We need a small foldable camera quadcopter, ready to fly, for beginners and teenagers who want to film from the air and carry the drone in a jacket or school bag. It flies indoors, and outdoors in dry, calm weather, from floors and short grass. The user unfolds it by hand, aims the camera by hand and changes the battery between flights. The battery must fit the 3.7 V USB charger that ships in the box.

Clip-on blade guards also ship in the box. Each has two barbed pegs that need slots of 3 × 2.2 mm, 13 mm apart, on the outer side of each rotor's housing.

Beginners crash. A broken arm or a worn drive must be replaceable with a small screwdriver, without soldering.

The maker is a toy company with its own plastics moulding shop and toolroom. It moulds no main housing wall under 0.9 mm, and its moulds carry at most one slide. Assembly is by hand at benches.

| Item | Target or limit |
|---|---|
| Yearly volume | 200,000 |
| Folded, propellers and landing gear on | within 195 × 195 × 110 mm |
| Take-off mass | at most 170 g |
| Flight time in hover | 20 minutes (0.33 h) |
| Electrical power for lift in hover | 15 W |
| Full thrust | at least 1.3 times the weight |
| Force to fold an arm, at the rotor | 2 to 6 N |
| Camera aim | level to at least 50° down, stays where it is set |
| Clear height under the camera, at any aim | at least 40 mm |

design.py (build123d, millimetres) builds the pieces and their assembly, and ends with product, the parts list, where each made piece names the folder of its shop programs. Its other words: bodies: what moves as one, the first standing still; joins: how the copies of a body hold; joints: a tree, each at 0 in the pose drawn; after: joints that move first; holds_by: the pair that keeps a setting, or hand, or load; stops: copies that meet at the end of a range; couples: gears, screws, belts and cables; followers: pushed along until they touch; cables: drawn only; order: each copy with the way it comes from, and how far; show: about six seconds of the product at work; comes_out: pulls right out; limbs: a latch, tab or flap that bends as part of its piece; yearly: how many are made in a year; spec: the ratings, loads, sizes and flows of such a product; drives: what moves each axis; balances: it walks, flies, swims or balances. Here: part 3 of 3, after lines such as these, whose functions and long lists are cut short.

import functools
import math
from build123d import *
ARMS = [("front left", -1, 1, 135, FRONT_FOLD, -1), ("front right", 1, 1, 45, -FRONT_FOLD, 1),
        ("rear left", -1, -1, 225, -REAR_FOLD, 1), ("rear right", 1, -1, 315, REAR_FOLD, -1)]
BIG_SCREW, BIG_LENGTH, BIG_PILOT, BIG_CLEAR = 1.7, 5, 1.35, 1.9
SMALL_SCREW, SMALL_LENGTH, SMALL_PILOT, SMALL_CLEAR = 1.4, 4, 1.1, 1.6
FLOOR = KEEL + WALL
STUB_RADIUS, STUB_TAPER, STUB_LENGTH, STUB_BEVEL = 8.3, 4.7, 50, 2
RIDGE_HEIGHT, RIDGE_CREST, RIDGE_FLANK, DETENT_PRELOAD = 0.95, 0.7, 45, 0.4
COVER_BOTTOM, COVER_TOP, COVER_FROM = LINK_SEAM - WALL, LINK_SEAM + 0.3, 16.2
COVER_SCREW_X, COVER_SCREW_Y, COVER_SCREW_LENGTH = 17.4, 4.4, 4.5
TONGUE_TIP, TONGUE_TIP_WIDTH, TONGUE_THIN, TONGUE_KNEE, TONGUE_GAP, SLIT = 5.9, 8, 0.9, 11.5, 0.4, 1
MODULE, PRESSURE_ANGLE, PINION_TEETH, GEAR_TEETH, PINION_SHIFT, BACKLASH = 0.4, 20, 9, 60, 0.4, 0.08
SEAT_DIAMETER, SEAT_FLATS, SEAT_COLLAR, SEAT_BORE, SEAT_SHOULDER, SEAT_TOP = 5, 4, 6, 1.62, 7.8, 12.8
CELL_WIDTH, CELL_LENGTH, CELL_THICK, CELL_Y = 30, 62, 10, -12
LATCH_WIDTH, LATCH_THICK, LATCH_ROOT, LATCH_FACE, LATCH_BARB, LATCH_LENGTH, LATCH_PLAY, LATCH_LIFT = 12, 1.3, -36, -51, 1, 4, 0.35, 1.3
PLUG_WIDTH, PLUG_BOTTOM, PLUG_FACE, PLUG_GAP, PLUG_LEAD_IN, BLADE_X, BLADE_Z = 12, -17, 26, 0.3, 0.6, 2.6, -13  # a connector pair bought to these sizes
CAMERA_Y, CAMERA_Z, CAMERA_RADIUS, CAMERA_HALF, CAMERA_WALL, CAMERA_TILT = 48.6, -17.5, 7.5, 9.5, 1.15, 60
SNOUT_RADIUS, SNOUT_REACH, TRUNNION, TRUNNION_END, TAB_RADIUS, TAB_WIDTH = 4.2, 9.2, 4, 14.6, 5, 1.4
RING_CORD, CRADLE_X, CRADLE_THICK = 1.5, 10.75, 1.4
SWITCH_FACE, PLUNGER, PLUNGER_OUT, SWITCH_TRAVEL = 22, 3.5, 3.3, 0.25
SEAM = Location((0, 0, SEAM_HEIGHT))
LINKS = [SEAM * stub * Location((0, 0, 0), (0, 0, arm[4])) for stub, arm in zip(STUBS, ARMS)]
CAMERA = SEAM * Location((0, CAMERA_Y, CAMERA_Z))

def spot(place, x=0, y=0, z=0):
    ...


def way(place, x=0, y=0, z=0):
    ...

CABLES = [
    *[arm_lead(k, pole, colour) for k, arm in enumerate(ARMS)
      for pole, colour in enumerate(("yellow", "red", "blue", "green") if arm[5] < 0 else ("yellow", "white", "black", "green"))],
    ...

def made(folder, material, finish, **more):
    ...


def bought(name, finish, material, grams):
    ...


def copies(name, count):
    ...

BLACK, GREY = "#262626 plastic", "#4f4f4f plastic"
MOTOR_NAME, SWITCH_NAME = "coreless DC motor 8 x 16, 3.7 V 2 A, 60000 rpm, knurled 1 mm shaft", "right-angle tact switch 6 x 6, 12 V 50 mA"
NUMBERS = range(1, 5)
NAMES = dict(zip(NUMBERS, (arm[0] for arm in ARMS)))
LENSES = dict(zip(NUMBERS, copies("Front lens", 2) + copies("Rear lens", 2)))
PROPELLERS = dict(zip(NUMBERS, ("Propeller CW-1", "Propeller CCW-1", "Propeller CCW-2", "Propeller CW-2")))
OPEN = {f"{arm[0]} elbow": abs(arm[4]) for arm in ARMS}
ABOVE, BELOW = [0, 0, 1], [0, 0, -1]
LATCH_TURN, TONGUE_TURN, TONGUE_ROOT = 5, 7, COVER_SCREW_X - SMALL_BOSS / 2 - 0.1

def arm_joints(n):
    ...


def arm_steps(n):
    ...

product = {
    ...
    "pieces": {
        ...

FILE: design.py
        "Propeller CCW": made("propeller_ccw", "PP", GREY),
        "Battery tub": made("battery_tub", "ABS", BLACK),
        "Battery lid": made("battery_lid", "ABS", BLACK, set=True),
        "Cell": bought("lithium polymer pouch cell 103060, 3.7 V 1800 mAh 10 A, with protection board", "aluminium", "lithium polymer", 31),
        "Cell pad": made("cell_pad", "foam", "dark grey foam"),
        "Battery plug": bought("two-pole blade battery connector, female, 15 A", "red plastic", "PA6", 0.6),
        "Battery socket": bought("two-pole blade battery header, male, 15 A", "red plastic", "PA6", 0.8),
        "Camera upper": made("camera_upper", "ABS", BLACK),
        "Camera lower": made("camera_lower", "ABS", BLACK),
        "Camera module": bought("camera module 8 x 8, 720p, with lens and ribbon", "#101018 plastic", "PC", 0.6),
        "Friction ring": {"bought": f"ORING {TRUNNION}x{RING_CORD}"},
        "Wi-Fi board": bought("Wi-Fi video module 26 x 20, 3.7 V 1 W", "#1f5fa8 plastic", "FR4", 2.2),
        "Flight board": made("flight_board", "FR4", "#1f5fa8 plastic"),
        "Arm socket": bought("JST B2B-PH-K socket, 2 A", "white plastic", "PA6", 0.12),
        "Arm plug": bought("JST PHR-2 plug, 2 A", "white plastic", "PA6", 0.08),
        "Light socket": bought("Molex PicoBlade 53047-0210 socket, 1 A", "white plastic", "PA6", 0.06),
        "Light plug": bought("Molex PicoBlade 51021-0200 plug, 1 A", "white plastic", "PA6", 0.03),
        "Camera socket": bought("Molex PicoBlade 53047-0410 socket, 1 A", "white plastic", "PA6", 0.1),
        "Camera plug": bought("Molex PicoBlade 51021-0400 plug, 1 A", "white plastic", "PA6", 0.05),
        "Sensor foam": made("sensor_foam", "foam", "black foam"),
        "Power switch": bought(SWITCH_NAME, "zinc steel", "PA6", 0.35),
        "Switch plunger": bought(SWITCH_NAME, BLACK, "PA6", 0.05),
        "Power button": made("power_button", "ABS", BLACK),
        **{name: {"bought": f"TAPPING {BIG_SCREW}x{BIG_LENGTH}", "finish": "blackened steel"} for name in ("Pivot screw", "Body screw", "Propeller screw")},
        **{name: {"bought": f"TAPPING {SMALL_SCREW}x{SMALL_LENGTH}", "finish": "blackened steel"} for name in ("Panel screw", "Board screw")},
        "Cover screw": {"bought": f"TAPPING {SMALL_SCREW}x{COVER_SCREW_LENGTH}", "finish": "blackened steel"},
    },
    "bodies": {
        "frame": ["Lower shell-1"],
        **{f"{NAMES[n]} link": [f"Link-{n}", f"Link cover-{n}", LENSES[n], f"Light board-{n}", f"Motor can-{n}", f"Motor end cap-{n}",
                                f"Bush-{2 * n - 1}", f"Bush-{2 * n}", f"Cover screw-{2 * n - 1}", f"Cover screw-{2 * n}"] for n in NUMBERS},
        **{f"{NAMES[n]} rotor": [f"Rotor shaft-{n}", f"Main gear-{n}", f"Propeller seat-{n}", PROPELLERS[n], f"Propeller screw-{n}"] for n in NUMBERS},
        **{f"{NAMES[n]} motor": [f"Motor rotor-{n}", f"Pinion-{n}"] for n in NUMBERS},
        "camera": ["Camera upper-1", "Camera lower-1", "Camera module-1", *copies("Friction ring", 2)],
        "battery": ["Battery tub-1", "Battery lid-1", "Cell-1", "Cell pad-1", "Battery plug-1"],
        "button": ["Power button-1", "Switch plunger-1"],
    },
    # The battery's lid is welded by ultrasound. It is drawn as welded; its mould has the beads that melt
    # Gear, seat and pinion sit on knurls, which are drawn as plain rounds
    "joins": [
        *[join for n in NUMBERS for join in (
            [f"Bush-{2 * n - 1}", f"Link-{n}", "press"], [f"Bush-{2 * n}", f"Link-{n}", "press"], [f"Motor can-{n}", f"Link-{n}", "press"],
            [f"Motor end cap-{n}", f"Motor can-{n}", "crimp"], [f"Pinion-{n}", f"Motor rotor-{n}", "press"],
            [f"Main gear-{n}", f"Rotor shaft-{n}", "press"], [f"Propeller seat-{n}", f"Rotor shaft-{n}", "press"],
            [f"Link cover-{n}", f"Link-{n}", "snap"], [LENSES[n], f"Link cover-{n}", "glue"], [f"Light board-{n}", f"Link cover-{n}", "glue"],
            [f"Arm socket-{n}", "Flight board-1", "solder"], [f"Arm plug-{n}", f"Arm socket-{n}", "press"],
            [f"Light socket-{n}", "Flight board-1", "solder"], [f"Light plug-{n}", f"Light socket-{n}", "press"])],
        ["Camera socket-1", "Flight board-1", "solder"], ["Camera plug-1", "Camera socket-1", "press"], ["Power switch-1", "Flight board-1", "solder"],
        ["Sensor foam-1", "Flight board-1", "glue"],
        ["Battery lid-1", "Battery tub-1", "weld"], ["Cell pad-1", "Battery tub-1", "glue"], ["Cell-1", "Cell pad-1", "glue"],
        ["Camera upper-1", "Camera lower-1", "glue"],
        *[[window, "Canopy-1", "glue"] for window in copies("Side window", 2)], *[[skid, "Lower shell-1", "snap"] for skid in copies("Skid", 2)],
    ],
    # The propellers block each other until the arms are open. A hand may turn them aside and open the arms in any order; one order is listed
    "joints": [
        *[joint for n in NUMBERS for joint in arm_joints(n)],
        {"name": "camera tilt", "type": "hinge", "on": "frame", "moves": "camera", "at": spot(CAMERA), "axis": [-1, 0, 0], "range": [0, CAMERA_TILT], "holds_by": ["Friction ring-1", "Lower shell-1"]},
        {"name": "battery", "type": "slide", "on": "frame", "moves": "battery", "at": spot(SEAM, 0, CELL_Y, BLADE_Z), "axis": [0, -1, 0], "range": [0, 88], "comes_out": True,
         "after": {"battery latch": LATCH_TURN}, "holds_by": ["battery latch", "Lower shell-1"]},
        # the switch's own dome returns the button
        {"name": "button", "type": "slide", "on": "frame", "moves": "button", "at": spot(SEAM, SWITCH_FACE), "axis": [-1, 0, 0], "range": [0, SWITCH_TRAVEL], "holds_by": "hand"},
    ],
    "limbs": [
        *[{"name": f"{NAMES[n]} detent", "of": f"Link cover-{n}", "box": [[TONGUE_TIP - 0.3, -STUB_RADIUS, COVER_BOTTOM - RIDGE_HEIGHT - 0.3], [TONGUE_ROOT, STUB_RADIUS, COVER_TOP + 0.3]],
           "at": spot(LINKS[n - 1], TONGUE_ROOT, 0, (COVER_BOTTOM + COVER_TOP) / 2), "axis": way(LINKS[n - 1], y=1), "range": [0, TONGUE_TURN]} for n in NUMBERS],
        {"name": "battery latch", "of": "Battery tub-1", "box": [[-LATCH_WIDTH / 2 - 0.3, LATCH_FACE - 0.8, FLOOR - 1.5], [LATCH_WIDTH / 2 + 0.3, LATCH_ROOT - 0.4, FLOOR + LATCH_THICK + 0.3]],
         "at": spot(SEAM, 0, LATCH_ROOT - 0.4, FLOOR + LATCH_THICK / 2), "axis": [-1, 0, 0], "range": [0, LATCH_TURN]},
    ],
    # Each tongue is drawn straight, as moulded, and so by its preload into the notch: it presses with 3 N there and 8 N on the track.
    # The 45 degree flanks run in silicone grease, and hold the elbow with 0.15 N m, which is 4 N at the pod.
    "followers": [{"joint": f"{NAMES[n]} detent", "between": [f"{NAMES[n]} detent", "Lower shell-1"], "toward": -1} for n in NUMBERS],
    "stops": [
        *[{"joint": f"{NAMES[n]} elbow", "at": at, "between": [f"Link-{n}", "Lower shell-1"]} for n in NUMBERS for at in (0, OPEN[f"{NAMES[n]} elbow"])],
        *[{"joint": "camera tilt", "at": at, "between": ["Camera upper-1", "Lower shell-1"]} for at in (0, CAMERA_TILT)],
        {"joint": "battery", "at": 0, "between": ["Battery tub-1", "Lower shell-1"]},
        *[{"joint": "button", "at": at, "between": ["Switch plunger-1", "Power switch-1"]} for at in (0, SWITCH_TRAVEL)],
    ],
    "couples": [{"follows": f"{NAMES[n]} motor", "drive": f"{NAMES[n]} rotor", "ratio": -GEAR_TEETH / PINION_TEETH, "between": [f"Pinion-{n}", f"Main gear-{n}"]} for n in NUMBERS],
    # The motor gives 0.58 mN m an ampere: 0.77 mN m at its rated 1.4 A and 1.1 at 2 A, through 6.67 : 1 at 88%. Blocked, its 0.56 ohm winding would
    # take over 6 A; the controller reads a shunt under each motor's switch, holds the mean current to 2 A, and stops a motor that stays blocked for 0.3 s.
    # A propeller takes 4.3 mN m at 5,100 rpm in hover, and 6.5 mN m at 6,300 rpm on 3.7 V, where the four lift 1.5 times the weight.
    "drives": [{"joint": f"{NAMES[n]} rotor", "by": [f"Motor can-{n}", f"Motor rotor-{n}"], "rated": 0.0045, "peak": 0.0065, "speed": 40500, "brake": False} for n in NUMBERS],
    "balances": True,
    # Rails: VBAT, 3.7 V from the cell through plug, socket and two 22 AWG leads to J6, 4.5 A in hover and 8.4 A at most; the cell's protection board is its fuse;
    #   3.0 V from U5, 40 mA, for controller U1, inertial sensor U2, pressure sensor U3 and radio U4;
    #   VCAM, 3.7 V through Q6, 0.3 A, to J5 and by four leads (supply, return, serial in and out) to the Wi-Fi board, which feeds the camera by its ribbon.
    # Motors, held to 2 A each: Q1 to Q4 with D1 to D4 and the 10 milliohm shunts R19 to R22, each on an analogue input of U1; J1 to J4, the two inner leads of each arm.
    # Lights, 12 mA each: Q5, J8 to J11, the two outer leads of each arm.
    # The power button SW1 stands on the board; through the controller it stops all four drives. There are no brakes, encoders or fans.
    # Both aerials end free. A dab of glue holds each arm's leads in the link, and a loop round the pivot gives them 8 to 10 mm of slack; the glue isn't drawn
    "cables": CABLES,

    "order": [
        *[step for n in NUMBERS for step in arm_steps(n)],
        {"group": "camera", "steps": [{"put": ["Camera lower-1"]}, {"put": ["Camera module-1"], "from": ABOVE, "travel": 10}, {"put": ["Camera upper-1"], "from": ABOVE, "travel": 10},
                                      {"put": ["Friction ring-1"], "from": [-1, 0, 0], "travel": 8}, {"put": ["Friction ring-2"], "from": [1, 0, 0], "travel": 8}]},
        {"group": "board", "steps": [{"put": ["Flight board-1"]}, {"put": [*copies("Arm socket", 4), *copies("Light socket", 4), "Camera socket-1", "Sensor foam-1"], "from": ABOVE, "travel": 10},
                                     {"put": ["Power switch-1", "Switch plunger-1"], "from": ABOVE, "travel": 10}, {"put": ["Power button-1"], "from": [1, 0, 0], "travel": 6}]},
        {"group": "top", "steps": [{"put": ["Canopy-1"]}, {"put": copies("Side window", 2), "from": BELOW, "travel": 14},
                                   {"put": ["Top panel-1"], "from": ABOVE, "travel": 10}, {"put": copies("Panel screw", 4), "from": BELOW, "travel": 16}]},
        {"group": "pack", "steps": [{"put": ["Battery tub-1"]}, {"put": ["Cell pad-1"], "from": ABOVE, "travel": 22}, {"put": ["Cell-1", "Battery plug-1"], "from": ABOVE, "travel": 22},
                                    {"put": ["Battery lid-1"], "from": ABOVE, "travel": 14}]},
        {"put": ["Lower shell-1"]},
        {"put": ["Battery socket-1", "Wi-Fi board-1"], "from": ABOVE, "travel": 24},
        {"put": ["@camera"], "from": ABOVE, "travel": 30},
        {"put": ["@board"], "from": ABOVE, "travel": 14},
        {"put": copies("Board screw", 4), "from": ABOVE, "travel": 16},
        *[{"put": [f"@arm {n}"], "from": ABOVE, "travel": 24} for n in NUMBERS],
        # each arm comes wired and tested, with both its plugs on their leads; it is also the spare part
        {"put": [*copies("Arm plug", 4), *copies("Light plug", 4), "Camera plug-1"], "from": ABOVE, "travel": 10},
        {"put": ["Frame-1"], "from": ABOVE, "travel": 34},
        {"put": copies("Pivot screw", 4), "from": BELOW, "travel": 28},
        {"put": ["@top"], "from": ABOVE, "travel": 16},
        {"put": copies("Body screw", 4), "from": BELOW, "travel": 28},
        {"put": copies("Skid", 2), "from": BELOW, "travel": 12},
        *[{"put": [PROPELLERS[n]], "from": ABOVE, "travel": 14} for n in NUMBERS[:2]],
        *[{"put": [PROPELLERS[n]], "path": [[0, 0, SEAT_TOP - SEAT_SHOULDER + 0.15], [ARMS[n - 1][1] * 36, 0, 0]]} for n in NUMBERS[2:]],
        # two flats drive each propeller; its screw only holds it down, and locks in the thread that it forms
        {"put": copies("Propeller screw", 4), "from": ABOVE, "travel": 12},
        {"put": ["@pack"], "from": [0, -1, 0], "travel": 90},
    ],
    "show": [
        {"move": {elbow: angle for elbow, angle in OPEN.items() if "rear" in elbow}, "seconds": 1},
        {"move": {elbow: angle for elbow, angle in OPEN.items() if "front" in elbow}, "seconds": 1},
        {"move": {"button": SWITCH_TRAVEL}, "seconds": 0.2},
        {"move": {"button": 0, "camera tilt": 45}, "light": True, "seconds": 0.8},
        {"move": {f"{NAMES[n]} rotor": 1440 for n in NUMBERS}, "seconds": 3, "steady": True},
    ],
    "spec": {"grams": 135, "size": [174, 171, 96], "volts": 3.7, "watts": 15, "run_hours": 0.33},
}
